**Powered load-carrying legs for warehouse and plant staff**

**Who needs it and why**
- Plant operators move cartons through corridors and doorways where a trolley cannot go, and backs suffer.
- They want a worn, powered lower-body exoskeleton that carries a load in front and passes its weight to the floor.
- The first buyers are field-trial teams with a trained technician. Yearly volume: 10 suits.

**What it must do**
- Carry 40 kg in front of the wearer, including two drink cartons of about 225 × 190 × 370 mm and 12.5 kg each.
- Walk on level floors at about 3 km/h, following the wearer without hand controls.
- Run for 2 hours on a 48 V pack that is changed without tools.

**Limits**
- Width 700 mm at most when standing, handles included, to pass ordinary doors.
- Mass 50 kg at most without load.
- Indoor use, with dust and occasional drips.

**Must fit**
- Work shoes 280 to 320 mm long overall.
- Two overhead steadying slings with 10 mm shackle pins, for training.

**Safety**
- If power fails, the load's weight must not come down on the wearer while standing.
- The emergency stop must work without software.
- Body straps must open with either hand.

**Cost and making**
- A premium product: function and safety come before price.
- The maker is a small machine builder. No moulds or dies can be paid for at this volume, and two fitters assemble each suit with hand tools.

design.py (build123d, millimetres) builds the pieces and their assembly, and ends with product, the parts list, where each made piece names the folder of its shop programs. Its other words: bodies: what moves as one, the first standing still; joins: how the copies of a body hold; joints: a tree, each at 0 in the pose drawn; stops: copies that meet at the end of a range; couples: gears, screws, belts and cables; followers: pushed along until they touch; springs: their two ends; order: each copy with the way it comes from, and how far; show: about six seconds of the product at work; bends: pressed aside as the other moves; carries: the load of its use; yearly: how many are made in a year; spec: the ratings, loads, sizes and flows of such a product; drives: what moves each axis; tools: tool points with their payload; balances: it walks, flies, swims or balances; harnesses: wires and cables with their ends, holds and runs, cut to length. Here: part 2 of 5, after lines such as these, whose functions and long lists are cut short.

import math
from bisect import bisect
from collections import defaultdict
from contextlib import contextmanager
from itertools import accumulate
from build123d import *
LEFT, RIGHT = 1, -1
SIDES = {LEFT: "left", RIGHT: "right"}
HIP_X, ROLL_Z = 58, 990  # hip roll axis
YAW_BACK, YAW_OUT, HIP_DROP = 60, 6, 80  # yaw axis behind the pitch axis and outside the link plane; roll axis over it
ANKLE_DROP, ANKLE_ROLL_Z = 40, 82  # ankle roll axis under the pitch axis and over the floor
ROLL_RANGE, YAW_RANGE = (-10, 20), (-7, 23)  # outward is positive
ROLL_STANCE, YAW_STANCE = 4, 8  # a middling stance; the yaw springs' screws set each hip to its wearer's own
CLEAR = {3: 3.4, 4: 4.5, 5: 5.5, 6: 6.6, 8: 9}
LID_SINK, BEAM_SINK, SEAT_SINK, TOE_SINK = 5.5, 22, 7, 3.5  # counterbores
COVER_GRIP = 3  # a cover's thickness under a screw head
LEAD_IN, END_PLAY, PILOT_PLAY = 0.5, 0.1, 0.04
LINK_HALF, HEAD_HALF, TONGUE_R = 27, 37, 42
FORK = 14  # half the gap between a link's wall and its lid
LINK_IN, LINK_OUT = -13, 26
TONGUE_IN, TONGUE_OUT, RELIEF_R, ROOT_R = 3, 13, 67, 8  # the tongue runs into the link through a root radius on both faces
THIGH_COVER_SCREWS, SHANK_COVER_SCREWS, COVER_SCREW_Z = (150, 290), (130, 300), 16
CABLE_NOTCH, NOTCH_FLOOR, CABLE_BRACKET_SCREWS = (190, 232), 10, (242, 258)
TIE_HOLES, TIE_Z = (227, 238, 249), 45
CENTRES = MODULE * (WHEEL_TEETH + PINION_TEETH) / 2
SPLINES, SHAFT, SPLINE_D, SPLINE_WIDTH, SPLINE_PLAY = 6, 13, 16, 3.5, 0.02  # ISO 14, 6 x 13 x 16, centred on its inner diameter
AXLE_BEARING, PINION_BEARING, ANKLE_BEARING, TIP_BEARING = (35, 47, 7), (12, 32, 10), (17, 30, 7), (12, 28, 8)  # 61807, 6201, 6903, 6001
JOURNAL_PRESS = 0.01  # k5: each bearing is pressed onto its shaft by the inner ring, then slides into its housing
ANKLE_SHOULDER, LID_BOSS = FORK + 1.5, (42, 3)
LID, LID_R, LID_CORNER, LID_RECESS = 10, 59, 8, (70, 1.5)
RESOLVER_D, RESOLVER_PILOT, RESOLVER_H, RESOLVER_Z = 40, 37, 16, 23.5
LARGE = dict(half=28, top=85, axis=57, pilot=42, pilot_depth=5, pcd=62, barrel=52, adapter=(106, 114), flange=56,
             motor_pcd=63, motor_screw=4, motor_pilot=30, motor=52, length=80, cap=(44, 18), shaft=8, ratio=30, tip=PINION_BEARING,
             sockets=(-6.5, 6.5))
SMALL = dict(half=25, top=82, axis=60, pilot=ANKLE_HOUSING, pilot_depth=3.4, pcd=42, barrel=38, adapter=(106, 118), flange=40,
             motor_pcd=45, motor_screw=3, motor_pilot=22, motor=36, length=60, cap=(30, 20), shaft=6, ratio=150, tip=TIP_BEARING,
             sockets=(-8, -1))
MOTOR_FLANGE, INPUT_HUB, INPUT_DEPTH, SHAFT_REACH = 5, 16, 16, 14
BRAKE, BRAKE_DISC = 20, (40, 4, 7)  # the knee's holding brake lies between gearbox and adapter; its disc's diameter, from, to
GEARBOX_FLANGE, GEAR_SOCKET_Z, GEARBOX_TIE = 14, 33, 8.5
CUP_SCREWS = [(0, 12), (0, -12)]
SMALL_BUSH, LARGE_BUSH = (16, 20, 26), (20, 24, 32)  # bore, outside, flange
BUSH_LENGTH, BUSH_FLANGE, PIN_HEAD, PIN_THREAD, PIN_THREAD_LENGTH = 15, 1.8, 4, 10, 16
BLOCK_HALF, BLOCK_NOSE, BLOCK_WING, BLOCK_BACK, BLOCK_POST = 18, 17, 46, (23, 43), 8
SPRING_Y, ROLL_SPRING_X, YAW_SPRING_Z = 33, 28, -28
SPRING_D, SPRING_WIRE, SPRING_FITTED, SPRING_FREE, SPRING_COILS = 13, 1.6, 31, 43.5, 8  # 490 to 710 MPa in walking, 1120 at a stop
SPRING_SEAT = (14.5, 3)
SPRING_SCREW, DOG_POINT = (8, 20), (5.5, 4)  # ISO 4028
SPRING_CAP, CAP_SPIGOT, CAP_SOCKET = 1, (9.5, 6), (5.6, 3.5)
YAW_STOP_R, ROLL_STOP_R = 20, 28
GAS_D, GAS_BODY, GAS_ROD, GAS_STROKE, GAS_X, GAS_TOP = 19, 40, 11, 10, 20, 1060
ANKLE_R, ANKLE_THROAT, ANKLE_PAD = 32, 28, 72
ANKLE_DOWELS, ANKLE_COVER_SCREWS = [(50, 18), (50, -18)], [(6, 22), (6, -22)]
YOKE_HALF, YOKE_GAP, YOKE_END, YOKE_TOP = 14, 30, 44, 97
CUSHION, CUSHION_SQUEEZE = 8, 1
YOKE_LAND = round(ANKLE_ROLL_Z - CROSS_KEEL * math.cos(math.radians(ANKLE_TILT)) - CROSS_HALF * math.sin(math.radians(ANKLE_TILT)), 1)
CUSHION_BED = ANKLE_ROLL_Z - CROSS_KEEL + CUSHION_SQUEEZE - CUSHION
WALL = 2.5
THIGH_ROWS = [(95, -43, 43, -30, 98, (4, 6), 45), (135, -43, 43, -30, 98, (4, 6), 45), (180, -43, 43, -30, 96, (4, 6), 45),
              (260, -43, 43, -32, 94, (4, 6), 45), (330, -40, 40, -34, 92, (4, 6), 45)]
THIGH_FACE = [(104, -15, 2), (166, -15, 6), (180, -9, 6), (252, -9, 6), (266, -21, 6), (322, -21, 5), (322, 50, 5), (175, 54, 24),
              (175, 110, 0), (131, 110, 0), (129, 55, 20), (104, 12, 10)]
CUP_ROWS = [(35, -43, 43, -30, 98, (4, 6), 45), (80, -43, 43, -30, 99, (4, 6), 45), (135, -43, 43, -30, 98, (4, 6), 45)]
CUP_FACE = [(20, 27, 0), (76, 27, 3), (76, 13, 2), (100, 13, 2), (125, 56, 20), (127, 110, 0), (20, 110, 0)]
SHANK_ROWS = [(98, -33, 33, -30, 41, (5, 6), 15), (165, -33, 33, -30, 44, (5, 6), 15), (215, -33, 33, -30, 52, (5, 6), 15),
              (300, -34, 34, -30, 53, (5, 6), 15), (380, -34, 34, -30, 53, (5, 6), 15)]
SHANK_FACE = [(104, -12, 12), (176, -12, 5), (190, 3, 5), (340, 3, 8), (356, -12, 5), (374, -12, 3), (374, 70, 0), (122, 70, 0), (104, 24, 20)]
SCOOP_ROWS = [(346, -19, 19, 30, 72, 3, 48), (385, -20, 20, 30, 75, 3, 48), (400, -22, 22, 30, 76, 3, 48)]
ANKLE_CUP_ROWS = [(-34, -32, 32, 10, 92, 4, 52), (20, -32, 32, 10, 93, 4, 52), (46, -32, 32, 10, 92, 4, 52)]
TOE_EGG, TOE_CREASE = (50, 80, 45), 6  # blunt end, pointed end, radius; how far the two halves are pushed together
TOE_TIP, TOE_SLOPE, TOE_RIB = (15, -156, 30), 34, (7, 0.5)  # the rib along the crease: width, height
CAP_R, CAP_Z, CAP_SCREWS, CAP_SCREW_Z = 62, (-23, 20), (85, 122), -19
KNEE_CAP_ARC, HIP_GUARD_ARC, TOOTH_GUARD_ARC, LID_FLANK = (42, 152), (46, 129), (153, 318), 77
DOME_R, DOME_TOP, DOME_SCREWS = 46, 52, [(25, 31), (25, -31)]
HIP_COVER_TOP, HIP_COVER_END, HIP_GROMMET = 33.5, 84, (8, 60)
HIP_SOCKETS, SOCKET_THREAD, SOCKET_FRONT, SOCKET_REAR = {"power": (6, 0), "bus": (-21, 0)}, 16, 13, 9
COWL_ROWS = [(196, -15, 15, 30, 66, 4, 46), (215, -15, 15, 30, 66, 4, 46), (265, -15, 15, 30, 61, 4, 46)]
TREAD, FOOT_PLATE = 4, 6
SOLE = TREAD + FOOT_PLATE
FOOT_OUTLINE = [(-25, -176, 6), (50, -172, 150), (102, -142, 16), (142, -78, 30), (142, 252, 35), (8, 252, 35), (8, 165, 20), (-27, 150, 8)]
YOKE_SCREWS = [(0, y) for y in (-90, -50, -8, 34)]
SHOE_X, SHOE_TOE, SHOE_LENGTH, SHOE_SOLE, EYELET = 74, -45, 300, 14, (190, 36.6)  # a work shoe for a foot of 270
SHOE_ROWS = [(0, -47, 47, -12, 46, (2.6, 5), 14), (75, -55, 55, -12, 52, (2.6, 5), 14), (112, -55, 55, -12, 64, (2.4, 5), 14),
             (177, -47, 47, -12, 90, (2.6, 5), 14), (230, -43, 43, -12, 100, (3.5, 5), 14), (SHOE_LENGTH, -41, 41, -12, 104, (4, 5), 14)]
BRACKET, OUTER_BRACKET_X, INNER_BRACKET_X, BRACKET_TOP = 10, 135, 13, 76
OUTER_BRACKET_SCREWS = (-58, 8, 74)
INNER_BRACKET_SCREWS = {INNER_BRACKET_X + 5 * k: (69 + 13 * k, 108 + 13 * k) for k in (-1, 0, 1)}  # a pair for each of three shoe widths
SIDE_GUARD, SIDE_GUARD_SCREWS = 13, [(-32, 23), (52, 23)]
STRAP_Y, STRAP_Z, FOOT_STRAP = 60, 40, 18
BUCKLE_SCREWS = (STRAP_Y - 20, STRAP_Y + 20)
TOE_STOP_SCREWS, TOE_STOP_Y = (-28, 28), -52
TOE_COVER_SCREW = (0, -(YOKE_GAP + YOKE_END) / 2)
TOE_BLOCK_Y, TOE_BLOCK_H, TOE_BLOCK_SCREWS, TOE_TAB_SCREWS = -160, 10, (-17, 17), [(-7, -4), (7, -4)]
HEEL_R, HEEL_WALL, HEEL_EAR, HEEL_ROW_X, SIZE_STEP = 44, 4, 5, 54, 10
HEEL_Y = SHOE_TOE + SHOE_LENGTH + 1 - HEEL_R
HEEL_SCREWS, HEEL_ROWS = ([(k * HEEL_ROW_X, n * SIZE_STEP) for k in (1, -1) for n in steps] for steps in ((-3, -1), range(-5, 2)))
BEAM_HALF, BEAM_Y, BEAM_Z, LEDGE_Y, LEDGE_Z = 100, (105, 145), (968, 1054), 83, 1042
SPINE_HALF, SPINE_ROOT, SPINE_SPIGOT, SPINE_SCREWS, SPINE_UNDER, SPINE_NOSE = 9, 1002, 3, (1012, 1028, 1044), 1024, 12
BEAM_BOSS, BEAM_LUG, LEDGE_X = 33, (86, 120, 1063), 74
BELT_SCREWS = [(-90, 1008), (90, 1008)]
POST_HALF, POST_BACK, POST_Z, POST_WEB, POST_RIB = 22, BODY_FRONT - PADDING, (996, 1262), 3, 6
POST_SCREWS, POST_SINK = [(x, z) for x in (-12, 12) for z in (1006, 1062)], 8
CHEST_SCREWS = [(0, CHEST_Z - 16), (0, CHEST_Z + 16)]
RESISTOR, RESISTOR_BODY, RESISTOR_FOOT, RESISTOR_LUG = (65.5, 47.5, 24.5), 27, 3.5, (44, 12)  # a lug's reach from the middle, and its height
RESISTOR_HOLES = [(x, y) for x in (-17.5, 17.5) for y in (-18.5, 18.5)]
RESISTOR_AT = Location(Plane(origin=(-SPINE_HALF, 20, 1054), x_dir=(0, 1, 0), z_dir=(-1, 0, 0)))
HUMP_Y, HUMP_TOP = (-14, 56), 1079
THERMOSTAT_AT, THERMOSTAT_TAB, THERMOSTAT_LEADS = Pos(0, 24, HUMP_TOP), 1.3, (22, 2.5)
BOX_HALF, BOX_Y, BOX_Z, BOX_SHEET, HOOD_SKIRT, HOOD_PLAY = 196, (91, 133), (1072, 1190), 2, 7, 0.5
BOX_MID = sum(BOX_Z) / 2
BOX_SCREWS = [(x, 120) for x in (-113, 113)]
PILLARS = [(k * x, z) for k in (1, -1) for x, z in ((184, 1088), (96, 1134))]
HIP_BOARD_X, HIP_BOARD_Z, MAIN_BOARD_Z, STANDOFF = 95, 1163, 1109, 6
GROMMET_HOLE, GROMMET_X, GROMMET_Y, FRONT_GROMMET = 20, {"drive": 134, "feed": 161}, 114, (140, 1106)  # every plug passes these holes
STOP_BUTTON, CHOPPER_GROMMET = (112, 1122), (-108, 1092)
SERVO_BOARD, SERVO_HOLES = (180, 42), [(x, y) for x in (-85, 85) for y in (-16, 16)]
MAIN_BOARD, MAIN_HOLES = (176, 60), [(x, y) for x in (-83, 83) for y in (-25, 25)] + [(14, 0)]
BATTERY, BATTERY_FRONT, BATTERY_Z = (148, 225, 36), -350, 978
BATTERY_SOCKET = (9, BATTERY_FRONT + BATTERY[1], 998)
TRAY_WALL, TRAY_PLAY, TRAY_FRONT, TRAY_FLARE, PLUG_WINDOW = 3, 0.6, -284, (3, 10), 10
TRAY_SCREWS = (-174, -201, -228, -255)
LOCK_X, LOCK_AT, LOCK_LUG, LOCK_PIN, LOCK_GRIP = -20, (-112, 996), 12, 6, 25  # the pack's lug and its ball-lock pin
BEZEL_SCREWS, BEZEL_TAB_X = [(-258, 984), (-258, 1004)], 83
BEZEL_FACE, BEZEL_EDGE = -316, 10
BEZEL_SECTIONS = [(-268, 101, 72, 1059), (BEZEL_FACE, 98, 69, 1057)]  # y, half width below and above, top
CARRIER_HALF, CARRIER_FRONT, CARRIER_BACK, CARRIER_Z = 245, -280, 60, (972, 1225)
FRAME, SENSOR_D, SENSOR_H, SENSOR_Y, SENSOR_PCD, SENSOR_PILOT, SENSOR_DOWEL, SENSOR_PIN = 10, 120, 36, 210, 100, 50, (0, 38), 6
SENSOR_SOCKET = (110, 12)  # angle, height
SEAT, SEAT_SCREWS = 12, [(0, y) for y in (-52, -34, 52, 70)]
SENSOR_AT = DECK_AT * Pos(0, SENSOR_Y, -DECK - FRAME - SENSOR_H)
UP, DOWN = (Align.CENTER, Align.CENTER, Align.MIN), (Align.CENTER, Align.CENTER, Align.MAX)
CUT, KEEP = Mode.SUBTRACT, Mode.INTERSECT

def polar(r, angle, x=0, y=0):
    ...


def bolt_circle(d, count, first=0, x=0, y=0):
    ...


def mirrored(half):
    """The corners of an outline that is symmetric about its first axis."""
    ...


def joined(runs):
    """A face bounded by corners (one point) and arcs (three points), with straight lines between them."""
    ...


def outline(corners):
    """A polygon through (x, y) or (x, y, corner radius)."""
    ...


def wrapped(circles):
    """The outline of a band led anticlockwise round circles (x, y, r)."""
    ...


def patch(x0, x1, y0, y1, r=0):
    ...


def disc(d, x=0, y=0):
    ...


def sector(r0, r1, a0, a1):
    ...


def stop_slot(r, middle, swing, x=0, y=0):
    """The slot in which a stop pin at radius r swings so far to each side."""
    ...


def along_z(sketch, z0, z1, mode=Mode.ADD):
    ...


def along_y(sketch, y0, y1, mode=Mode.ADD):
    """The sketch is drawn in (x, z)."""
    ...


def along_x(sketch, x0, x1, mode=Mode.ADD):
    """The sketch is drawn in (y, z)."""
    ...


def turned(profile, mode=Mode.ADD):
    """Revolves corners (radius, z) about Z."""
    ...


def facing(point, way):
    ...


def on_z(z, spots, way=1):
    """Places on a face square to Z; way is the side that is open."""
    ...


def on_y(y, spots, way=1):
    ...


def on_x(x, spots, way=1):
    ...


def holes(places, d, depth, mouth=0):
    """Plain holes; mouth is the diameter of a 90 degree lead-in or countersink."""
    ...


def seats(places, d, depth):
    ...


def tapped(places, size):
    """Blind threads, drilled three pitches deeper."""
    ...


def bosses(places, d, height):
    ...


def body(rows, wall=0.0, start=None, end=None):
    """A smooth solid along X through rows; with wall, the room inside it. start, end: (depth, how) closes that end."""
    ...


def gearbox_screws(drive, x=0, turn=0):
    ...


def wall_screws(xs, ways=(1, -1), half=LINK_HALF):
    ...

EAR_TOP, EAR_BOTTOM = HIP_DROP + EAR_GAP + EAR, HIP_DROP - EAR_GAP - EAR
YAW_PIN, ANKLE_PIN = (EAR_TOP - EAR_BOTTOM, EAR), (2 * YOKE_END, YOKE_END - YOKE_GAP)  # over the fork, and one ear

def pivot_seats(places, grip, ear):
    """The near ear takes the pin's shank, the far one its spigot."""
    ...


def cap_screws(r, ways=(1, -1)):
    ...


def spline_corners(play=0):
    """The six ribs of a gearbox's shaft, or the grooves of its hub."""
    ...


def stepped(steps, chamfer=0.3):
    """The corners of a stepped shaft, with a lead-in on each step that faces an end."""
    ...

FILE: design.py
def make_spring():
    with BuildPart() as spring:
        Cylinder(SPRING_D / 2, SPRING_FITTED, align=UP)
        Cylinder(SPRING_D / 2 - SPRING_WIRE, SPRING_FITTED, align=UP, mode=CUT)
    return spring.part


def spring_cap_steps():
    return [(CAP_SPIGOT[0], -CAP_SPIGOT[1], 0), (SPRING_D, 0, SPRING_CAP)]


def make_spring_cap():
    """Seats a centring spring on the point of its adjusting screw."""
    with BuildPart() as cap:
        turned([(0, -CAP_SPIGOT[1]), *stepped(spring_cap_steps()), (0, SPRING_CAP)])
        holes(on_z(SPRING_CAP, [(0, 0)]), *CAP_SOCKET)
    return cap.part


# ---------------------------------------------------------------- drives

SOCKETS = {"MR30": (12, 5.8, 6), "XT60": (15.8, 8.5, 8), "JST PH 2": (6, 4.8, 4.5), "JST GH 6": (9, 4.5, 3), "JST GH 7": (10.3, 4.5, 3),
           "JST GH 8": (11.5, 4.5, 3)}  # length, width, depth
BRAKE_SOCKET_AT = Location(Plane(origin=(0, LARGE["flange"] / 2, BRAKE / 2), x_dir=(1, 0, 0), z_dir=(0, 1, 0)))
GEAR_SOCKET_AT = Location(Plane(origin=(SMALL["half"], 0, GEAR_SOCKET_Z), x_dir=(0, 0, 1), z_dir=(1, 0, 0)))
RESOLVER_SOCKET_AT = Pos(13.2, 0, RESOLVER_Z + RESOLVER_H)


def socket(at, kind):
    """A socket sunk in a bought unit: Z points out of it, and the pins stand along Y."""
    length, width, depth = SOCKETS[kind]
    with Locations(at):
        Box(width, length, depth, align=DOWN, mode=CUT)


def motor_flange(drive):
    half = drive["flange"] / 2
    return patch(-half, half, -half, half, 6)


def motor_screws(drive):
    return bolt_circle(drive["motor_pcd"], 4, 45)


def motor_axis(drive, x):
    """On the motor's axis, with Z toward the motor's rear and X outward."""
    return Location(Plane(origin=(x, 0, drive["axis"]), x_dir=(0, 0, 1), z_dir=(1, 0, 0)))


def make_motor_adapter(drive):
    thick = drive["adapter"][1] - drive["adapter"][0]
    with BuildPart() as adapter:
        along_z(motor_flange(drive), 0, thick)
        seats(on_z(thick, [(0, 0)]) + on_z(0, [(0, 0)], -1), drive["motor_pilot"], thick)
        holes(on_z(thick, motor_screws(drive)), CLEAR[drive["motor_screw"]], thick)
    return adapter.part


def make_gearbox_case(drive):
    half, face = drive["half"], motor_axis(drive, drive["adapter"][0])
    with BuildPart() as case:
        turned([(0, LINK_OUT), (half, LINK_OUT), (half, drive["top"], 5), (0, drive["top"])])
        along_x(patch(-half, half, LINK_OUT, drive["top"], 6), 0, half)
        if drive is LARGE:  # screwed on from outside, through a square flange
            along_z(patch(-half, half, -half, half, 8), LINK_OUT, LINK_OUT + GEARBOX_FLANGE)
            for corner in range(4):
                along_z(Rot(0, 0, 90 * corner) * patch(17, 40, 17, 40, 4), LINK_OUT + GEARBOX_FLANGE, drive["top"], CUT)
            holes(on_z(LINK_OUT, gearbox_screws(drive), -1), CLEAR[5], GEARBOX_FLANGE)
        else:
            holes(on_z(LINK_OUT, gearbox_screws(drive), -1), 5, 11)
            socket(GEAR_SOCKET_AT, "JST GH 7")
        along_z(disc(drive["pilot"] - PILOT_PLAY), LINK_OUT - drive["pilot_depth"], LINK_OUT)
        bosses([motor_axis(drive, half)], drive["barrel"], drive["adapter"][0] - half)
        extrude(face * motor_flange(drive), -8)
        bosses([face], drive["motor_pilot"] - 0.02, 2)
        holes([face * Pos(0, 0, 2)], INPUT_HUB + 0.1, drive["adapter"][0])
        holes([face * Pos(*p) for p in motor_screws(drive)], drive["motor_screw"], 8)
        holes(on_z(FORK, [(0, 0)], -1), 20.1, drive["axis"])
        holes(on_z(LINK_OUT - drive["pilot_depth"], [(0, 0)], -1), drive["pilot"] - 4, 0.5)
        holes(on_z(drive["top"], CUP_SCREWS), 3, 7)
    return case.part


def make_gearbox_output(drive):
    """Tip journal, splines and, at the ankle, a second journal."""
    (tip, _, width), top = drive["tip"], drive["axis"] + FORK
    end = TONGUE_OUT if drive is LARGE else ANKLE_SHOULDER
    neck = (19, end, LINK_OUT) if drive is LARGE else (ANKLE_BEARING[0] + JOURNAL_PRESS, end, end + ANKLE_BEARING[2])
    steps = [(tip + JOURNAL_PRESS, -FORK - width, -FORK), (SHAFT - SPLINE_PLAY, -FORK, end), neck, (20, neck[2], top)]
    with BuildPart() as shaft:
        turned([(0, -FORK - width), *stepped(steps), (0, top)])
        along_z(outline(spline_corners(SPLINE_PLAY)), -FORK, end)
    return shaft.part


def flatted(d):
    """A motor shaft's section."""
    return joined([[polar(d / 2, a) for a in (40, 180, 320)]])


def make_gearbox_input(drive):
    """The train from the motor's hub to the bevel pinion, teeth left out"""
    with BuildPart() as shaft:
        Cylinder(INPUT_HUB / 2, drive["adapter"][0] - 11, align=DOWN)
        along_z(flatted(drive["shaft"]), -INPUT_DEPTH, 0, CUT)
    return shaft.part


def make_knee_brake():
    """It has the motor's flange on both faces; z = 0 lies on the gearbox. Coil, armature and springs are left out"""
    (d, z0, z1), pilot = BRAKE_DISC, LARGE["motor_pilot"]
    with BuildPart() as case:
        along_z(motor_flange(LARGE), 0, BRAKE)
        along_z(disc(pilot - 0.02), BRAKE, BRAKE + 2)
        seats(on_z(0, [(0, 0)], -1), pilot, 2.5)
        holes(on_z(0, [(0, 0)], -1), INPUT_HUB + 0.1, BRAKE + 2)
        along_z(disc(d + 1), z0 - 0.1, z1 + 0.1, CUT)
        holes(on_z(BRAKE, motor_screws(LARGE)), CLEAR[LARGE["motor_screw"]], BRAKE)
        socket(BRAKE_SOCKET_AT, "JST PH 2")
    return case.part


def make_knee_brake_hub():
    """Carries the motor's shaft on to the gearbox. The disc sits on a roller clutch, so it holds the knee against bending only."""
    d, z0, z1 = BRAKE_DISC
    with BuildPart() as hub:
        along_z(disc(INPUT_HUB), 0.5, BRAKE)
        along_z(disc(d), z0, z1)
        along_z(flatted(LARGE["shaft"]), -SHAFT_REACH, 0.5)
        along_z(flatted(LARGE["shaft"]), BRAKE - INPUT_DEPTH, BRAKE, CUT)
    return hub.part


def rotor_profile(drive, gap=0):
    shaft, magnet, length = drive["shaft"] / 2 + gap, drive["motor"] / 4 + 10 * gap, drive["length"]
    resolver = 7 + 10 * gap
    return [(0, -3), (shaft, -3), (shaft, 12), (magnet, 12), (magnet, length - 12), (shaft, length - 12), (shaft, length),
            (resolver, length), (resolver, length + 8), (0, length + 8)]


def make_motor_stator(drive):
    r, length, (cap, cap_length) = drive["motor"] / 2, drive["length"], drive["cap"]
    with BuildPart() as stator:
        turned([(0, 0), (r, 0), (r, length, 1.5), (cap / 2 + 1, length), (cap / 2, length + cap_length, 2), (0, length + cap_length)])
        along_z(motor_flange(drive), 0, MOTOR_FLANGE)
        along_z(disc(drive["motor_pilot"] - 0.02), -2, 0)
        turned(rotor_profile(drive, 0.03), CUT)
        holes(on_z(MOTOR_FLANGE, motor_screws(drive)), CLEAR[drive["motor_screw"]], MOTOR_FLANGE)
        for x, kind in zip(drive["sockets"], ("MR30", "JST GH 8")):
            socket(Pos(x, 0, length + cap_length), kind)
    return stator.part


def make_motor_rotor(drive):
    with BuildPart() as rotor:
        turned(rotor_profile(drive))
        along_z(flatted(drive["shaft"]), drive["adapter"][0] - drive["adapter"][1] - SHAFT_REACH, -3)
    return rotor.part


def make_ring(bore, outside, height):
    """Resolver rotor, standoff and washer."""
    with BuildPart() as ring:
        Cylinder(outside / 2, height, align=UP)
        Cylinder(bore / 2, height, align=UP, mode=CUT)
    return ring.part


def make_resolver_stator():
    pilot, rim, top = RESOLVER_PILOT / 2 - 0.01, RESOLVER_D / 2, RESOLVER_Z + RESOLVER_H
    with BuildPart() as stator:
        turned([(10.2, RESOLVER_Z), (pilot, RESOLVER_Z), (pilot, LINK_OUT), (rim, LINK_OUT), (rim, top), (10.2, top)])
        socket(RESOLVER_SOCKET_AT, "JST GH 6")
    return stator.part


def make_bearing_ring(size, outer):
    """The row of balls is drawn as a bead on the inner ring"""
    bore, outside, width = size
    race = bore + 0.32 * (outside - bore)
    r0, r1 = (race / 2 + 0.05, outside / 2) if outer else (bore / 2, race / 2)
    inside, out = (0, 0.3) if outer else (0.3, 0)
    with BuildPart() as ring:
        turned([(r0, 0, inside), (r1, 0, out), (r1, width, out), (r0, width, inside)])
        with Locations((0, 0, width / 2)):
            Torus(race / 2 - 0.2, 1.2 + 0.06 * outer, mode=CUT if outer else Mode.ADD)
        if outer:  # the seals lie below the ring's faces
            holes(on_z(width, [(0, 0)]) + on_z(0, [(0, 0)], -1), outside - (race - bore), 0.3)
    return ring.part


CABLE_BRACKET = [(234, 10, 3), (266, 10, 3), (266, 30, 3), (254, 52, 3), (220, 52, 3), (220, 36, 3), (234, 30, 3)]


def make_cable_bracket():
    """The hip's two cable loops are tied to it"""
    with BuildPart() as bracket:
        along_z(outline(CABLE_BRACKET), 0, BOX_SHEET)
        holes(on_z(BOX_SHEET, [(x, COVER_SCREW_Z) for x in CABLE_BRACKET_SCREWS]), CLEAR[3], BOX_SHEET)
        holes(on_z(BOX_SHEET, [(x, TIE_Z) for x in TIE_HOLES]), 4, BOX_SHEET)
    return bracket.part


# ---------------------------------------------------------------- leg covers

def make_thigh_cover(s):
    """One shell round the front, outside and back of the thigh, open over the motor."""
    rear = wall_screws(THIGH_COVER_SCREWS, [-s])  # screwed on from behind
    with BuildPart() as cover:
        add(body(THIGH_ROWS))
        add(body(THIGH_ROWS, WALL), mode=CUT)
        along_y(outline(THIGH_FACE), -60, 60, KEEP)
        along_z(patch(90, 116, -HEAD_HALF - 1, HEAD_HALF + 1), -40, LINK_OUT, CUT)
        for x, reach in zip(THIGH_COVER_SCREWS, (14.5, 13.5)):
            bosses(wall_screws([x]), 11, reach)
        holes([p * Pos(0, 0, COVER_GRIP + 20) for p in rear], 7, 20)
        holes([p * Pos(0, 0, COVER_GRIP) for p in rear], CLEAR[3], COVER_GRIP)
    return cover.part


def cup_fixing(drive, x, top):
    """Two bosses that stand on the gearbox's back."""
    spots = [(x + a, b) for a, b in CUP_SCREWS]
    bosses(on_z(drive["top"], spots), 10, top - drive["top"])
    holes(on_z(drive["top"] + COVER_GRIP + 20, spots), 6.5, 20)
    holes(on_z(drive["top"] + COVER_GRIP, spots), CLEAR[3], COVER_GRIP)


def make_gear_cup():
    end = (24, "flat")
    with BuildPart() as cup:
        add(body(CUP_ROWS, start=end))
        add(body(CUP_ROWS, WALL, start=end), mode=CUT)
        along_y(outline(CUP_FACE), -60, 60, KEEP)
        along_x(patch(-37, 37, 10, 70, 10), 20, 47, CUT)  # way for the knee's cables
        cup_fixing(LARGE, CENTRES, 97)
    return cup.part


def make_ankle_cup():
    end = (28, "flat")
    with BuildPart() as cup:
        add(body(ANKLE_CUP_ROWS, start=end))
        add(body(ANKLE_CUP_ROWS, WALL, start=end), mode=CUT)
        along_z(patch(-50, 80, -50, 50), 0, LINK_OUT + 1, CUT)
        along_z(wrapped([(0, 0, SMALL["half"] + 0.5), (80, 0, SMALL["half"] + 0.5)]), 0, 50, CUT)
        holes(on_y(40, [(ANKLE_CUP_ROWS[-1][0], SMALL["axis"])]), 10, 80)  # a notch in the rim
        cup_fixing(SMALL, 0, 90.5)
    return cup.part


def guard_fixing(way):
    """Two screws into the lid's rim, and room for the lid's flank and the link's horn."""
    along_z(sector(LID_R - 1, CAP_R + 1, *sorted((way * 30, way * LID_FLANK))), CAP_Z[0], -FORK + 0.3, CUT)
    along_z(patch(0, 80, -HEAD_HALF - 1, HEAD_HALF + 1), *CAP_Z, CUT)
    holes(cap_screws(CAP_R + 1, [way]), CLEAR[3], 5)
    holes(cap_screws(CAP_R + 1, [way]), 6, 1.5)


def guard_band(way, a0, a1):
    """It reaches no farther out than the wheel, so that the lower link's tongue and its root radius swing past it."""
    along_z(sector(LID_R, CAP_R, *sorted((way * a0, way * a1))), CAP_Z[0], TONGUE_IN - 1.6)


def make_gear_guard(way, arc, tab=False):
    """A hood over the wheel's teeth, on the side that the lower link never reaches."""
    a0, a1 = sorted(way * a for a in arc)
    z0, z1 = CAP_Z
    profile = [(LID_R, z0), (CAP_R, z0, 1.5), (CAP_R, z1, 5), (HEAD_HALF + 1, z1), (HEAD_HALF + 1, z1 - WALL), (LID_R, z1 - WALL, 2.5)]
    with BuildPart() as guard:
        revolve(Plane.XZ.rotated((0, 0, a0)) * outline(profile), Axis.Z, a1 - a0)
        if tab:
            along_z(sector(CAP_R - 1, CAP_R + 2, *sorted((way * (arc[1] - 16), way * arc[1]))), -16, 14)
        else:
            guard_band(way, arc[1], KNEE_CAP_ARC[1])
            notch = wrapped([(way * y, YAW_OUT, 10.5) for y in (HEAD_HALF, YAW_BACK)])
            along_x(notch, EAR_BOTTOM - PIN_THREAD_LENGTH - 4, EAR_BOTTOM, CUT)  # the yaw pin's nut closes this notch
        guard_fixing(way)
    return guard.part


def make_tooth_guard(way):
    """Covers the rest of the wheel's teeth; the left knee's also fits the right hip"""
    with BuildPart() as guard:
        guard_band(way, *TOOTH_GUARD_ARC)
        guard_fixing(-way)
    return guard.part


def make_knee_dome():
    """Covers the knee's resolver."""
    with BuildPart() as dome:
        turned([(0, DOME_TOP), (DOME_R - 2, DOME_TOP, 14), (DOME_R, LINK_OUT + 0.5), (DOME_R - WALL, LINK_OUT + 0.5),
                (DOME_R - 2 - WALL, DOME_TOP - WALL, 14 - WALL), (0, DOME_TOP - WALL)])
        along_z(patch(33.5, 60, -60, 60), 0, 60, CUT)
        bosses(on_z(LINK_OUT, DOME_SCREWS), 9.6, 19)
        holes(on_z(DOME_TOP, DOME_SCREWS), 6.4, DOME_TOP - LINK_OUT - 4)
        holes(on_z(LINK_OUT + 4, DOME_SCREWS), CLEAR[3], 4)
    return dome.part


def hip_grommet_at(s):
    return on_y(-s * HEAD_HALF, [HIP_GROMMET], -s)[0]


def make_hip_cover(s):
    """Covers the hip's resolver and carries the two sockets at which the leg's cables part from the waist."""
    plan = lambda wall: outline(mirrored([(wall - HEAD_HALF, wall - HEAD_HALF, HEAD_HALF - 4 - wall), (HIP_COVER_TOP + BOX_SHEET - wall, wall - HEAD_HALF, 6 - wall)]))
    with BuildPart() as cover:
        along_z(plan(0), LINK_OUT, HIP_COVER_END)
        fillet(cover.edges().group_by(Axis.Z)[-1], 2)
        along_z(plan(BOX_SHEET), LINK_OUT, HIP_COVER_END - COVER_GRIP, CUT)
        bosses(on_z(LINK_OUT, DOME_SCREWS), 9.6, HIP_COVER_END - LINK_OUT - 1)
        holes(on_z(HIP_COVER_END, DOME_SCREWS), 6.4, HIP_COVER_END - LINK_OUT - 4)
        holes(on_z(LINK_OUT + 4, DOME_SCREWS), CLEAR[3], 4)
        holes(on_z(HIP_COVER_END, HIP_SOCKETS.values()), SOCKET_THREAD + 0.3, COVER_GRIP)
        holes([hip_grommet_at(s)], GROMMET_HOLE, BOX_SHEET)
    return cover.part


def make_shank_cover(s):
    """A shell round three sides of the shank, with a scoop that takes in the knee's cable and a cowl over the ankle motor's plugs."""
    scoop, cowl, rear = (34, "dome"), (45, "dome"), wall_screws(SHANK_COVER_SCREWS, [-s])
    motor, end = SMALL["adapter"][1] + MOTOR_FLANGE + 4, SMALL["adapter"][1] + SMALL["length"] + SMALL["cap"][1] + 1
    wide, narrow = SMALL["flange"] / 2 + 1, SMALL["motor"] / 2 + 0.5
    with BuildPart(mode=Mode.PRIVATE) as hood:
        add(body(SCOOP_ROWS, start=scoop))
        along_y(outline([(330, 50), (373, 50), (373, DOME_TOP + 2), (410, DOME_TOP + 2), (410, 90), (330, 90)]), -40, 40, KEEP)
    with BuildPart() as cover:
        add(body(SHANK_ROWS))
        along_y(outline(SHANK_FACE), -60, 60, KEEP)
        add(hood.part)
        add(body(COWL_ROWS, end=cowl))
        add(body(SHANK_ROWS, WALL), mode=CUT)
        add(body(SCOOP_ROWS, WALL, start=scoop), mode=CUT)
        add(body(COWL_ROWS, WALL, end=cowl), mode=CUT)
        along_z(outline(mirrored([(60, -wide, 0), (motor, -wide, 1), (motor, -narrow, 0), (end, -narrow, 2)])), 25, 70, CUT)  # the ankle motor fills it
        bosses(wall_screws(SHANK_COVER_SCREWS), 11, 5)
        holes([p * Pos(0, 0, COVER_GRIP + 10) for p in rear], 7, 10)
        holes([p * Pos(0, 0, COVER_GRIP) for p in rear], CLEAR[3], COVER_GRIP)
    return cover.part


def make_ankle_cover():
    """A disc over the ankle lid, with a guard up the front and the back of the fork."""
    inner, back = -FORK - LID, -FORK - LID - WALL
    hull = lambda more: wrapped([(0, 0, ANKLE_R + 1 + more), (94, -LINK_HALF + 1, 4 + more), (94, LINK_HALF - 1, 4 + more)])
    with BuildPart() as cover:
        along_z(hull(WALL), back, 20)
        fillet(cover.edges().group_by(Axis.Z)[0], 2)
        along_z(hull(WALL + 2), 16, 20)
        along_z(outline(mirrored([(16, -ANKLE_R, 0), (34, -50, 4), (76, -ANKLE_R, 0)])), 13, 20)  # a fin in line with the toe cover's rib
        along_z(hull(0), inner, 20, CUT)
        along_z(patch(-50, 16, -50, 50), -FORK - 4, 20, CUT)
        along_y(outline([(-50, -30), (70, -30), (101, -6, 8), (72, 24), (-50, 24)]), -50, 50, KEEP)
        along_z(patch(80, 110, -LINK_HALF - 0.5, LINK_HALF + 0.5), -FORK, 20, CUT)
        turned([(0, back), (ANKLE_R, back), (ANKLE_R - 4, back - 5, 3), (0, back - 5)])
        holes(on_z(back - 5, ANKLE_COVER_SCREWS, -1), 6.5, 4.5)
        holes(on_z(back - 5, ANKLE_COVER_SCREWS, -1), CLEAR[3], 8)
    return cover.part


# ---------------------------------------------------------------- foot

def foot_outline(s):
    return outline([(s * x, y, r) for x, y, r in FOOT_OUTLINE])


def foot_screws(s, settings=INNER_BRACKET_SCREWS):
    """Countersunk M5 screws from below: side brackets and toe stop."""
    return ([(s * OUTER_BRACKET_X, y) for y in OUTER_BRACKET_SCREWS] + [(s * x, y) for x in settings for y in INNER_BRACKET_SCREWS[x]]
            + [(s * SHOE_X + x, TOE_STOP_Y) for x in TOE_STOP_SCREWS])


def foot_threads(s):
    """M4 threads in the plate: toe block and heel stop."""
    return [(s * TOE_TIP[0] + x, TOE_BLOCK_Y) for x in TOE_BLOCK_SCREWS] + [(s * SHOE_X + x, HEEL_Y + y) for x, y in HEEL_ROWS]


def make_foot_plate(s):
    with BuildPart() as plate:
        along_z(foot_outline(s), TREAD, SOLE)
        holes(on_z(TREAD, YOKE_SCREWS, -1), CLEAR[6], FOOT_PLATE, COUNTERSUNK[6][0])
        holes(on_z(TREAD, foot_screws(s), -1), CLEAR[5], FOOT_PLATE, COUNTERSUNK[5][0])
        holes(on_z(SOLE, foot_threads(s)), 4, FOOT_PLATE)
        for y0, y1 in ((-30, 20), (60, 180)):  # windows under the shoe
            along_z(patch(s * SHOE_X - 26, s * SHOE_X + 26, y0, y1, 15), TREAD, SOLE, CUT)
    return plate.part


def make_tread():
    with BuildPart() as tread:
        along_z(foot_outline(LEFT), 0, TREAD)
        holes(on_z(TREAD, YOKE_SCREWS + foot_screws(LEFT)), 9, TREAD)  # a key reaches the plate's screws
    return tread.part


def make_ankle_yoke():
    bed = [(YOKE_GAP, YOKE_LAND, 5.2), (19, YOKE_LAND, 0), (15, CUSHION_BED, 5.2)]
    side = [(-120, SOLE, 0), (YOKE_END, SOLE, 0), (YOKE_END, YOKE_TOP, 2), (YOKE_GAP, YOKE_TOP, 2), *bed, *((-y, z, r) for y, z, r in bed[::-1]),
            (-YOKE_GAP, YOKE_TOP, 2), (-YOKE_END, YOKE_TOP, 2), (-YOKE_END, 64, 6), (-120, 22, 4)]
    with BuildPart() as yoke:
        along_x(outline(side), -YOKE_HALF, YOKE_HALF)
        along_x(patch(-48, 32, 31, 51, 8), -YOKE_HALF, YOKE_HALF, CUT)
        pivot_seats(on_y(-YOKE_END, [(0, ANKLE_ROLL_Z)], -1), *ANKLE_PIN)
        tapped(on_z(SOLE, YOKE_SCREWS, -1), 6)
        holes(on_z(YOKE_TOP, [TOE_COVER_SCREW]), 3, YOKE_TOP - ANKLE_ROLL_Z)
    return yoke.part


def make_ankle_cushion():
    """Centres the foot about its roll axis"""
    with BuildPart() as cushion:
        along_z(patch(-YOKE_HALF, YOKE_HALF, -12, 12, 2), 0, CUSHION)
    return cushion.part


def egg_profile(wall):
    blunt, pointed, r = TOE_EGG
    with BuildSketch(mode=Mode.PRIVATE) as profile:
        with BuildLine():
            Bezier((wall, 0), (wall, wall - r), (blunt, wall - r), weights=[1, math.sqrt(0.5), 1])
            Bezier((blunt, wall - r), (blunt + pointed - wall, wall - r), (blunt + pointed - wall, 0), weights=[1, math.sqrt(0.5), 1])
            Line((blunt + pointed - wall, 0), (wall, 0))
        make_face()
    return profile.sketch


def egg(wall):
    """Two half eggs that meet in a crease along the crown."""
    with BuildPart(mode=Mode.PRIVATE) as solid:
        revolve(Plane.XZ.offset(TOE_CREASE) * egg_profile(wall), Axis((0, -TOE_CREASE, 0), (1, 0, 0)))
        split(bisect_by=Plane.ZX)
        mirror(about=Plane.XZ)
    return solid.part


def make_toe_cover(s):
    """The egg-shaped shell over the yoke's nose."""
    x, y, z = s * TOE_TIP[0], *TOE_TIP[1:]
    slope = Plane(origin=(x, y, z), x_dir=(0, *polar(1, TOE_SLOPE)), z_dir=(0, *polar(1, TOE_SLOPE + 90)))
    tab = SOLE + TOE_BLOCK_H
    with BuildPart() as cover:
        add(slope * egg(0))
        extrude(slope * Rot(-90, 0, 0) * egg_profile(-TOE_RIB[1]), TOE_RIB[0] / 2, both=True)
        extrude(slope.offset(-16) * patch(-10, 140, -50, 50), -40, mode=CUT)
        along_x(outline([(TOE_BLOCK_Y - 9, tab), (y + 11, tab), (y + 11, z), (y + 2, z), (y + 2, tab + COVER_GRIP),
                         (TOE_BLOCK_Y - 9, tab + COVER_GRIP)]), x - 12, x + 12)
        along_x(outline([(-68, YOKE_TOP), (-32, YOKE_TOP), (-32, YOKE_TOP + COVER_GRIP), (-44, YOKE_TOP + COVER_GRIP), (-47, YOKE_TOP + 14, 2),
                         (-68, YOKE_TOP + 14)]),
                *sorted((-s * 5, s * 20)))
        add(slope * egg(WALL), mode=CUT)
        along_y(patch(-YOKE_HALF - 1, YOKE_HALF + 1, 50, YOKE_TOP), -YOKE_END - 12, 0, CUT)
        holes(toe_cover_screws(s), CLEAR[3], COVER_GRIP)
    return cover.part


def toe_cover_screws(s):
    return (on_z(SOLE + TOE_BLOCK_H + COVER_GRIP, [(s * TOE_TIP[0] + x, TOE_BLOCK_Y + y) for x, y in TOE_TAB_SCREWS])
            + on_z(YOKE_TOP + COVER_GRIP, [TOE_COVER_SCREW]))


def make_toe_block():
    spots = [(x, 0) for x in TOE_BLOCK_SCREWS]
    with BuildPart() as block:
        along_z(patch(-24, 24, -9, 7, 3), 0, TOE_BLOCK_H)
        holes(on_z(TOE_BLOCK_H, spots), CLEAR[4], TOE_BLOCK_H)
        holes(on_z(TOE_BLOCK_H, spots), 8, TOE_SINK)
        holes(on_z(TOE_BLOCK_H, TOE_TAB_SCREWS), 3, TOE_BLOCK_H)
    return block.part

def make_toe_stop():
    with BuildPart() as stop:
        along_z(patch(-48, 48, -6, 6, 4), 0, 20)
        tapped(on_z(0, [(x, 0) for x in TOE_STOP_SCREWS], -1), 5)
    return stop.part


def make_outer_bracket():
    side = [(-72, SOLE, 0), (88, SOLE, 0), (88, BRACKET_TOP, 3), (8, BRACKET_TOP, 12), (-42, 34, 12), (-72, 32, 6)]
    with BuildPart() as bracket:
        along_x(outline(side), -BRACKET / 2, BRACKET / 2)
        along_x(outline([(-22, 32, 7), (74, 32, 7), (74, 59, 7), (10, 59, 7)]), -BRACKET / 2, BRACKET / 2, CUT)
        tapped(on_z(SOLE, [(0, y) for y in OUTER_BRACKET_SCREWS], -1), 5)
        tapped(on_z(BRACKET_TOP, [(0, y) for y in BUCKLE_SCREWS]), 4)
        holes(on_x(BRACKET / 2, SIDE_GUARD_SCREWS), 4, BRACKET)
    return bracket.part


def make_side_guard(s):
    """A shell on the outer bracket's face, which fends off door frames and kerbs."""
    face, top = OUTER_BRACKET_X + BRACKET / 2, OUTER_BRACKET_X + BRACKET / 2 + SIDE_GUARD
    side = outline([(-68, SOLE + 2, 10), (86, SOLE + 2, 10), (86, 68, 10), (4, 68, 20)])
    with BuildPart() as guard:
        along_x(side, *sorted((s * face, s * top)))
        fillet(guard.faces().sort_by(Axis.X)[-(s == LEFT)].edges(), 9)
        offset(amount=-WALL, openings=guard.faces().sort_by(Axis.X)[-(s == RIGHT)])
        bosses(on_x(s * face, SIDE_GUARD_SCREWS, s), 13, SIDE_GUARD - 1.5)
        holes(on_x(s * top, SIDE_GUARD_SCREWS, s), 9, SIDE_GUARD - COVER_GRIP)
        holes(on_x(s * top, SIDE_GUARD_SCREWS, s), CLEAR[4], SIDE_GUARD)
    return guard.part


INNER_BRACKET_THREADS = on_z(SOLE, [(0, y) for pair in INNER_BRACKET_SCREWS.values() for y in pair], -1)


def make_inner_bracket():
    with BuildPart() as bracket:
        along_x(outline([(50, SOLE, 0), (127, SOLE, 0), (127, 30, 6), (80, 52, 6), (50, 52, 6)]), -BRACKET / 2, BRACKET / 2)
        tapped(INNER_BRACKET_THREADS, 5)
        holes(on_x(BRACKET / 2, [(STRAP_Y, STRAP_Z)]), 5, BRACKET)
    return bracket.part


def make_heel_stop():
    """A cup round the heel, with an ear along each side of the shoe"""
    front, ear = HEEL_SCREWS[0][1] - 7, HEEL_ROW_X + 6
    horseshoe = lambda r: outline([(-r, front), (r, front), (r, r, r), (-r, r, r)])
    with BuildPart() as stop:
        along_z(horseshoe(HEEL_R + HEEL_WALL), 0, 34)
        along_z(outline([(-ear, front, 5), (ear, front, 5), (ear, HEEL_R + 8, 50), (-ear, HEEL_R + 8, 50)]), 0, HEEL_EAR)
        along_z(horseshoe(HEEL_R), 0, 34, CUT)
        along_x(outline([(front, 0), (ear, 0), (ear, 34), (0, 34, 20), (front, 12, 4)]), -ear, ear, KEEP)
        holes(on_z(HEEL_EAR, HEEL_SCREWS), CLEAR[4], HEEL_EAR)
    return stop.part


def make_ratchet_buckle():
    """X points outward, from the bracket's top under the strap."""
    with BuildPart() as buckle:
        along_z(patch(-32, 12, -27, 27, 4), 0, 3)
        for y in (-14, 10):
            along_y(patch(-28, 8, 0, 16, 3), y, y + 4)
        along_y(outline([(-27, 5.4, 2), (-8, 5.4, 2), (12, 18, 1), (-18, 19, 6)]), -10, 10)  # the pawl bears on the strap
        holes(on_z(3, [(0, y - STRAP_Y) for y in BUCKLE_SCREWS]), CLEAR[4], 3)
    return buckle.part


def make_foot_strap():
    """Over the instep, from the inner bracket through the buckle, with a tail to spare for larger shoes."""
    x, top, end = INNER_BRACKET_X - BRACKET / 2, BRACKET_TOP + 3, OUTER_BRACKET_X + 17
    with BuildPart() as strap:
        along_y(outline([(x, 30), (x, 57, 8), (46, top, 30), (end, top), (end, top + 2.5), (45, top + 2.5, 32), (x - 2.5, 58.5, 10), (x - 2.5, 30)]),
                -FOOT_STRAP / 2, FOOT_STRAP / 2)
        holes(on_x(x, [(0, STRAP_Z)]), CLEAR[5], 2.5)
    return strap.part


def insole_outline():
    return wrapped([(52, 0, 32), (92, -10, 36), (260, 0, 30), (92, 10, 36)])


def make_shoe():
    """X runs from toe to heel; one last serves both feet"""
    ends = dict(start=(45, "z"), end=(42, "z"))
    with BuildPart(mode=Mode.PRIVATE) as room:
        add(body(SHOE_ROWS, 3, **ends))
        along_z(patch(-10, SHOE_LENGTH + 10, -60, 60), -30, SHOE_SOLE - 2, CUT)
    with BuildPart() as shoe:
        add(body(SHOE_ROWS, **ends))
        along_y(outline([(-10, 0), (SHOE_LENGTH + 20, 0), (SHOE_LENGTH + 20, 80), (240, 70, 60), (193, 72, 20), (161, 110), (-10, 110)]), -60, 60, KEEP)
        add(room.part, mode=CUT)
        along_y(patch(EYELET[0] - 7, EYELET[0] + 7, SHOE_SOLE - 2, SHOE_SOLE + 7, 2), -60, 60, CUT)  # eyelets for the insole's lead and plug
    return shoe.part


def make_insole():
    with BuildPart() as insole:
        along_z(insole_outline(), SHOE_SOLE - 2, SHOE_SOLE + 3)
    return insole.part


# ---------------------------------------------------------------- waist

def roll_spring_spot(s):
    """Over the hip block's outer spring seat when the leg is in its stance."""
    lean = (BLOCK_HALF - SPRING_SEAT[1]) * math.sin(math.radians(ROLL_STANCE))
    return s * round(HIP_X + ROLL_SPRING_X - lean), YAW_BACK + SPRING_Y


def gas_spring_spot(s):
    return s * GAS_X, YAW_BACK + SPRING_Y


def make_waist_beam():
    """Carries both roll bearings, the spine, the ledges of the roll and gas springs, the control box and the chest post"""
    (front, back), (low, high), (post, lug, under), top = BEAM_Y, BEAM_Z, BEAM_LUG, BOX_Z[0]
    half = [(BEAM_HALF, low, 12), (BEAM_HALF, under, 7.5), (lug, under, 2), (lug, top, 2), (post, top, 3), (post, high, 7.5), (BEAM_BOSS, high, 7.5),
            (BEAM_BOSS, top, 3)]
    with BuildPart() as beam:
        along_y(outline(half + [(-x, z, r) for x, z, r in half[::-1]]), front, back)
        along_y(patch(-BEAM_BOSS, BEAM_BOSS, GAS_TOP, top, 3), LEDGE_Y, front)
        along_y(patch(-SPINE_HALF - 0.05, SPINE_HALF + 0.05, SPINE_ROOT - 8, GAS_TOP - 0.5, 7.5), front, front + SPINE_SPIGOT, CUT)
        for s in SIDES:
            seats(on_y(front, [(s * HIP_X, ROLL_Z)], -1) + on_y(back, [(s * HIP_X, ROLL_Z)]), LARGE_BUSH[1], back - front)
            along_y(stop_slot(ROLL_STOP_R, 90 - s * (90 - sum(ROLL_RANGE) / 2), (ROLL_RANGE[1] - ROLL_RANGE[0]) / 2, s * HIP_X, ROLL_Z), front, front + 5, CUT)
            along_y(patch(s * LEDGE_X, s * BEAM_HALF, LEDGE_Z, high, 3), LEDGE_Y, front)
            holes(on_z(high, [roll_spring_spot(s)]), SPRING_SCREW[0], high - LEDGE_Z)
            holes(on_z(top, [gas_spring_spot(s)]), CLEAR[6], top - GAS_TOP, COUNTERSUNK[6][0])
            along_y(patch(s * 18, s * 94, 1019, 1048, 8), front + 6, back, CUT)
        along_y(patch(-34, 34, 975, 997, 8), front + 6, back, CUT)
        holes(on_y(back, [(0, z) for z in SPINE_SCREWS]), CLEAR[8], back - front)
        holes(on_y(back, [(0, z) for z in SPINE_SCREWS]), 14, BEAM_SINK)
        holes(on_z(top, BOX_SCREWS), CLEAR[5], top - under)
        tapped(on_y(back, BELT_SCREWS), 6)
        tapped(on_y(back, POST_SCREWS), 5)
    return beam.part


def make_chest_post():
    """A channel that holds the chest strap to the waist beam, so that the wearer's trunk does not bridge the force sensor"""
    front, (low, high), inside = BEAM_Y[1], POST_Z, POST_HALF - POST_RIB
    with BuildPart() as post:
        along_y(patch(-POST_HALF, POST_HALF, low, high, 10), front, POST_BACK)
        for z0, z1 in ((POST_SCREWS[0][1] + 10, POST_SCREWS[1][1] - 10), (BOX_Z[0] + 4, high - POST_RIB)):
            along_y(patch(-inside, inside, z0, z1, 8), front, POST_BACK - POST_WEB, CUT)
        holes(on_y(POST_BACK, POST_SCREWS), CLEAR[5], POST_BACK - front)
        holes(on_y(POST_BACK, POST_SCREWS), 9.5, POST_SINK)
        holes(on_y(POST_BACK, CHEST_SCREWS), CLEAR[4], POST_WEB)
    return post.part


def make_spine():
    """Runs forward between the hips to the force sensor and the battery"""
    seat = lambda y: tuple((SENSOR_AT * Pos(0, y, -SEAT)).position)[1:]
    root = BEAM_Y[0] + SPINE_SPIGOT
    hump = [(HUMP_Y[1] + 12, BEAM_Z[1], 10), (HUMP_Y[1], HUMP_TOP, 4), (HUMP_Y[0], HUMP_TOP, 3), (*seat(94), 6)]
    side = [(root, SPINE_ROOT), (root, BEAM_Z[1] - 5), (root - 5, BEAM_Z[1]), *hump, (*seat(-62), 3), (-160, SPINE_UNDER + SPINE_NOSE, 8),
            (-266, SPINE_UNDER + SPINE_NOSE, 3), (-266, SPINE_UNDER), (50, SPINE_UNDER, 30), (92, SPINE_ROOT, 10)]
    with BuildPart() as spine:
        along_x(outline(side), -SPINE_HALF, SPINE_HALF)
        along_x(outline([(-148, 1036, 7), (-62, 1036, 7), (-62, 1056, 7), (-148, 1088, 7)]), -SPINE_HALF, SPINE_HALF, CUT)
        tapped(on_y(root, [(0, z) for z in SPINE_SCREWS]), 8)
        tapped([SENSOR_AT * p for p in on_z(-SEAT, SEAT_SCREWS)], 6)
        holes(on_z(SPINE_UNDER + SPINE_NOSE, [(0, y) for y in TRAY_SCREWS]), CLEAR[4], SPINE_NOSE)
        tapped([RESISTOR_AT * p for p in on_z(0, RESISTOR_HOLES)], 4)
        tapped([THERMOSTAT_AT], 3)
    return spine.part


def make_chopper_resistor():
    """X runs from lug to lug."""
    (length, width, height), half, (reach, level) = RESISTOR, RESISTOR_BODY / 2, RESISTOR_LUG
    with BuildPart() as resistor:
        along_z(patch(-length / 2, length / 2, -width / 2, width / 2, 1), 0, RESISTOR_FOOT)
        along_x(patch(-half, half, 0, height, 3), -length / 2, length / 2)
        for y in range(-8, 9, 4):
            along_x(patch(y - 1, y + 1, height - 2, height), -length / 2, length / 2, CUT)
        along_x(disc(4, 0, level), -reach, reach)
        holes(on_z(RESISTOR_FOOT, RESISTOR_HOLES), CLEAR[4], RESISTOR_FOOT)
    return resistor.part


def make_thermostat():
    """A TO-220 case with its screw hole at the origin; the two leads are drawn as one"""
    end, level = THERMOSTAT_LEADS
    with BuildPart() as case:
        along_z(patch(-5, 5, -3, 16), 0, THERMOSTAT_TAB)
        along_z(patch(-5, 5, 4, 16), 0, 4.5)
        along_z(patch(-3, 3, 16, end), level - 0.3, level + 0.3)
        holes(on_z(THERMOSTAT_TAB, [(0, 0)]), CLEAR[3], THERMOSTAT_TAB)
    return case.part


def make_sensor_seat():
    with BuildPart() as seat:
        along_z(wrapped([(0, 0, SENSOR_D / 2), (*SEAT_SCREWS[-1], 12)]), -SEAT, 0)
        seats(on_z(0, [(0, 0)]), SENSOR_PILOT, SEAT)
        holes(on_z(0, bolt_circle(SENSOR_PCD, 6)), CLEAR[8], SEAT)
        holes(on_z(0, SEAT_SCREWS), CLEAR[6], SEAT)
        holes(on_z(0, SEAT_SCREWS), 11, SEAT_SINK)
        holes(on_z(0, [SENSOR_DOWEL]), SENSOR_PIN, SEAT)
    return seat.part


SENSOR_SOCKET_AT = facing((*polar(SENSOR_D / 2 + 4, SENSOR_SOCKET[0]), SENSOR_SOCKET[1]), (*polar(1, SENSOR_SOCKET[0]), 0))


def make_force_sensor():
    r = SENSOR_D / 2
    with BuildPart() as sensor:
        turned([(0, -3), (SENSOR_PILOT / 2 - 0.02, -3), (SENSOR_PILOT / 2 - 0.02, 0), (r, 0), (r, 24), (r - 3, 24), (r - 3, 26), (r, 26), (r, SENSOR_H),
                (SENSOR_PILOT / 2 - 0.02, SENSOR_H), (SENSOR_PILOT / 2 - 0.02, SENSOR_H + 3), (0, SENSOR_H + 3)])
        holes(on_z(0, bolt_circle(SENSOR_PCD, 6), -1) + on_z(SENSOR_H, bolt_circle(SENSOR_PCD, 6)), 8, 15)
        holes(on_z(0, [SENSOR_DOWEL], -1) + on_z(SENSOR_H, [SENSOR_DOWEL]), SENSOR_PIN, 7)
        bosses([SENSOR_SOCKET_AT * Pos(0, 0, -6)], 11, 6)  # M8 socket
        holes([SENSOR_SOCKET_AT], 8, 7)
    return sensor.part


def flange(start, out, up, length, height, thick):
    """A flange bent square from a sheet's edge, inside radius one thickness. start lies on the outer face, where the bend begins."""
    plane = Plane(origin=start, x_dir=out, z_dir=Vector(out).cross(Vector(up)))
    bend = outline([(0, 0), (2 * thick, 0, 2 * thick), (2 * thick, height), (thick, height), (thick, thick, thick), (0, thick)])
    extrude(plane * bend, length / 2, both=True)


def hip_board_at(s):
    return Location(Plane(origin=(s * HIP_BOARD_X, BOX_Y[0] + STANDOFF, HIP_BOARD_Z), x_dir=(-s, 0, 0), z_dir=(0, 1, 0)))


MAIN_BOARD_AT = Location(Plane(origin=(0, BOX_Y[0] + STANDOFF, MAIN_BOARD_Z), x_dir=(-1, 0, 0), z_dir=(0, 1, 0)))
STOP_BUTTON_AT = on_x(-BOX_HALF, [STOP_BUTTON], -1)[0]
CLINCH_HOLE, STOP_BUTTON_HOLE = 6.4, 16.2
BOX_BOARDS = [(MAIN_BOARD_AT, MAIN_HOLES), (hip_board_at(LEFT), SERVO_HOLES), (hip_board_at(RIGHT), SERVO_HOLES)]
STANDOFFS = [(round(p.X), round(p.Z)) for at, spots in BOX_BOARDS for p in ((at * Pos(*spot)).position for spot in spots)]
BOX_FRONT_HOLES = [(4.2, STANDOFFS), (CLEAR[4], PILLARS), (GROMMET_HOLE, [(s * FRONT_GROMMET[0], FRONT_GROMMET[1]) for s in SIDES] + [CHOPPER_GROMMET])]
BOX_FLOOR_HOLES = [(CLINCH_HOLE, BOX_SCREWS), (GROMMET_HOLE, [(s * x, GROMMET_Y) for s in SIDES for x in GROMMET_X.values()])]


def make_control_box():
    """A sheet tray, open toward the wearer. The gaps at its lower corners drain it."""
    t, (front, back) = BOX_SHEET, BOX_Y
    half, low, high = BOX_HALF - 2 * t, BOX_Z[0] + 2 * t, BOX_Z[1] - 2 * t
    with BuildPart() as box:
        along_y(patch(-half, half, low, high), front, front + t)
        for k in (1, -1):
            flange((k * half, front, BOX_MID), (k, 0, 0), (0, 1, 0), high - low - 2 * t, back - front, t)
            flange((0, front, high if k > 0 else low), (0, 0, k), (0, 1, 0), 2 * half - 2 * t, back - front, t)
        holes(on_y(front, [(x, z) for x in (-half, half) for z in (low, high)], -1), 2 * t, t)  # corner reliefs
        for d, spots in BOX_FRONT_HOLES:
            holes(on_y(front, spots, -1), d, t)
        for d, spots in BOX_FLOOR_HOLES:
            holes(on_z(BOX_Z[0], spots, -1), d, t)
        holes([STOP_BUTTON_AT], STOP_BUTTON_HOLE, t)
    return box.part


def make_box_lid():
    """A hood with round edges toward the wearer. Its roof sheds drips past the box's upper corners."""
    (front, back), half, top = BOX_Y, BOX_HALF + HOOD_PLAY, BOX_Z[1] + HOOD_PLAY
    with BuildPart() as lid:
        along_y(outline([(-half - WALL, BOX_Z[0] + HOOD_PLAY), (half + WALL, BOX_Z[0] + HOOD_PLAY), (half + WALL, top + WALL, 5), (-half - WALL, top + WALL, 5)]),
                front - 2, back + WALL)
        fillet(lid.faces().sort_by(Axis.Y)[-1].edges().sort_by(Axis.Z)[1:], 3.5)
        along_y(patch(-half, half, BOX_Z[0] - 5, top, WALL), front - 2, back, CUT)
        along_x(patch(front - 10, back - HOOD_SKIRT, BOX_Z[0] - 10, top - 2 * HOOD_SKIRT, 6), -half - WALL, half + WALL, CUT)
        holes(on_y(back + WALL, PILLARS), CLEAR[4], WALL)
    return lid.part


BATTERY_SOCKET_AT = Location(Plane(origin=BATTERY_SOCKET, x_dir=(0, 0, 1), z_dir=(0, 1, 0)))


def make_battery():
    width, length, height = BATTERY
    (y, z), back = LOCK_AT, BATTERY_FRONT + length
    with BuildPart() as pack:
        along_y(patch(-width / 2, width / 2, BATTERY_Z, BATTERY_Z + height, 2), BATTERY_FRONT, back)
        chamfer(pack.edges().group_by(Axis.Y)[0], 1.5)
        for s in SIDES:  # lips to pull it out by
            along_y(patch(s * 24, s * (width / 2 - 1), BATTERY_Z - 7, BATTERY_Z + 4, 3), BATTERY_FRONT + 2, BATTERY_FRONT + 8)
        along_x(patch(back - 8, y + 8, z - 8, z + 8, 6), LOCK_X - LOCK_LUG / 2, LOCK_X + LOCK_LUG / 2)
        holes(on_x(LOCK_X + LOCK_LUG / 2, [LOCK_AT]), LOCK_PIN + 1, LOCK_LUG)
        holes(on_z(BATTERY_Z, [(0, BATTERY_FRONT + 20)], -1), 14, 1)  # on/off button
        socket(BATTERY_SOCKET_AT, "XT60")  # the female half: the plug's shroud goes round its nose, and each live contact lies sunk in a hole of its own
        extrude(BATTERY_SOCKET_AT * patch(-3.1, 3.1, -6.7, 6.7, 1), -SOCKETS["XT60"][2], dir=(0, 1, 0))
        holes([BATTERY_SOCKET_AT * Pos(0, pin) for pin in (-3.6, 3.6)], 3.6, SOCKETS["XT60"][2])
    return pack.part


LOCK_PIN_AT = on_x(LOCK_X - LOCK_GRIP / 2, [LOCK_AT], -1)[0]


def make_lock_pin():
    """z = 0 is its shoulder; the two balls behind the far cheek are drawn as a bead"""
    r, grip = LOCK_PIN / 2, LOCK_GRIP
    with BuildPart() as pin:
        turned([(0, -grip - 7), (r, -grip - 7, 1), (r, -grip - 2.4), (r + 0.5, -grip - 1.2), (r + 0.5, -grip - 0.3), (r, -grip - 0.1), (r, 0), (5.5, 0),
                (5.5, 16, 3), (10, 16, 1), (10, 21, 2), (3, 21), (3, 25, 1), (0, 25)])
    return pin.part


def make_battery_tray():
    """A sleeve with a flared mouth, a rib across its roof at each screw and two cheeks for the pack's lock pin"""
    half, top, back = BATTERY[0] / 2 + TRAY_PLAY, BATTERY_Z + BATTERY[2] + TRAY_PLAY, BATTERY_FRONT + BATTERY[1]
    floor, roof, (y, z) = BATTERY_Z - TRAY_WALL, top + TRAY_WALL, LOCK_AT
    rib = [(half, top), (half, roof + 1), (24, SPINE_UNDER)]
    cheek = [(back, floor), (back + TRAY_WALL, floor), (y + 10, z - 8, 6), (y + 10, z + 8, 6), (back + TRAY_WALL, roof), (back, roof)]
    flare, funnel = TRAY_FLARE
    mouth = lambda wall: [Plane.XZ.offset(-y) * patch(-half - m, half + m, BATTERY_Z - m, top + m, max(wall, 1))
                          for y, m in ((TRAY_FRONT, wall), (TRAY_FRONT - funnel, wall + flare))]
    with BuildPart() as tray:
        loft(mouth(TRAY_WALL), ruled=True)
        loft(mouth(0), ruled=True, mode=CUT)
        along_y(patch(-half - TRAY_WALL, half + TRAY_WALL, floor, roof, 3), TRAY_FRONT, back + TRAY_WALL)
        along_z(patch(-12, 12, -266, back - 5, 4), top, SPINE_UNDER)
        for screw in TRAY_SCREWS:
            along_y(outline(rib + [(-x, height) for x, height in rib[::-1]]), screw - 5, screw + 5)
        along_x(patch(-266, -250, BATTERY_Z, BATTERY_Z + 32, 3), -BEZEL_TAB_X, BEZEL_TAB_X)
        along_y(patch(-half, half, BATTERY_Z, top, 1), TRAY_FRONT, back, CUT)
        for x, room in ((BATTERY_SOCKET[0], PLUG_WINDOW), (LOCK_X, LOCK_LUG / 2 + TRAY_PLAY)):  # upside down, the lug butts on the wall beside these
            along_y(patch(x - room, x + room, z - 9, z + 9, 1), back, back + TRAY_WALL, CUT)
        for s in SIDES:
            along_x(outline(cheek), *sorted((LOCK_X + s * (LOCK_LUG / 2 + TRAY_PLAY), LOCK_X + s * LOCK_GRIP / 2)))
            along_z(patch(s * 22, s * 62, -240, back - 20, 8), floor, BATTERY_Z, CUT)
            holes(on_x(s * BEZEL_TAB_X, BEZEL_SCREWS, s), 5, 7)
        holes(on_z(SPINE_UNDER, [(0, screw) for screw in TRAY_SCREWS]), 5, SPINE_UNDER - top)
        holes([LOCK_PIN_AT], LOCK_PIN + 0.3, LOCK_GRIP)
    return tray.part


def bezel_body(wall):
    sections = []
    for y, below, above, top in BEZEL_SECTIONS:
        half = [(below - wall, CARRIER_Z[0] - 2 - wall, 0), (below - wall - 1, top - 42, 60 - wall), (above - wall / 2, top - wall, 18 - wall)]
        sections.append(Plane.XZ.offset(-y - wall) * outline(half + [(-x, z, r) for x, z, r in half[::-1]]))
    with BuildPart(mode=Mode.PRIVATE) as solid:
        loft(sections, ruled=True)
        fillet(solid.faces().sort_by(Axis.Y)[0].edges().sort_by(Axis.Z)[1:], BEZEL_EDGE - wall)
    return solid.part
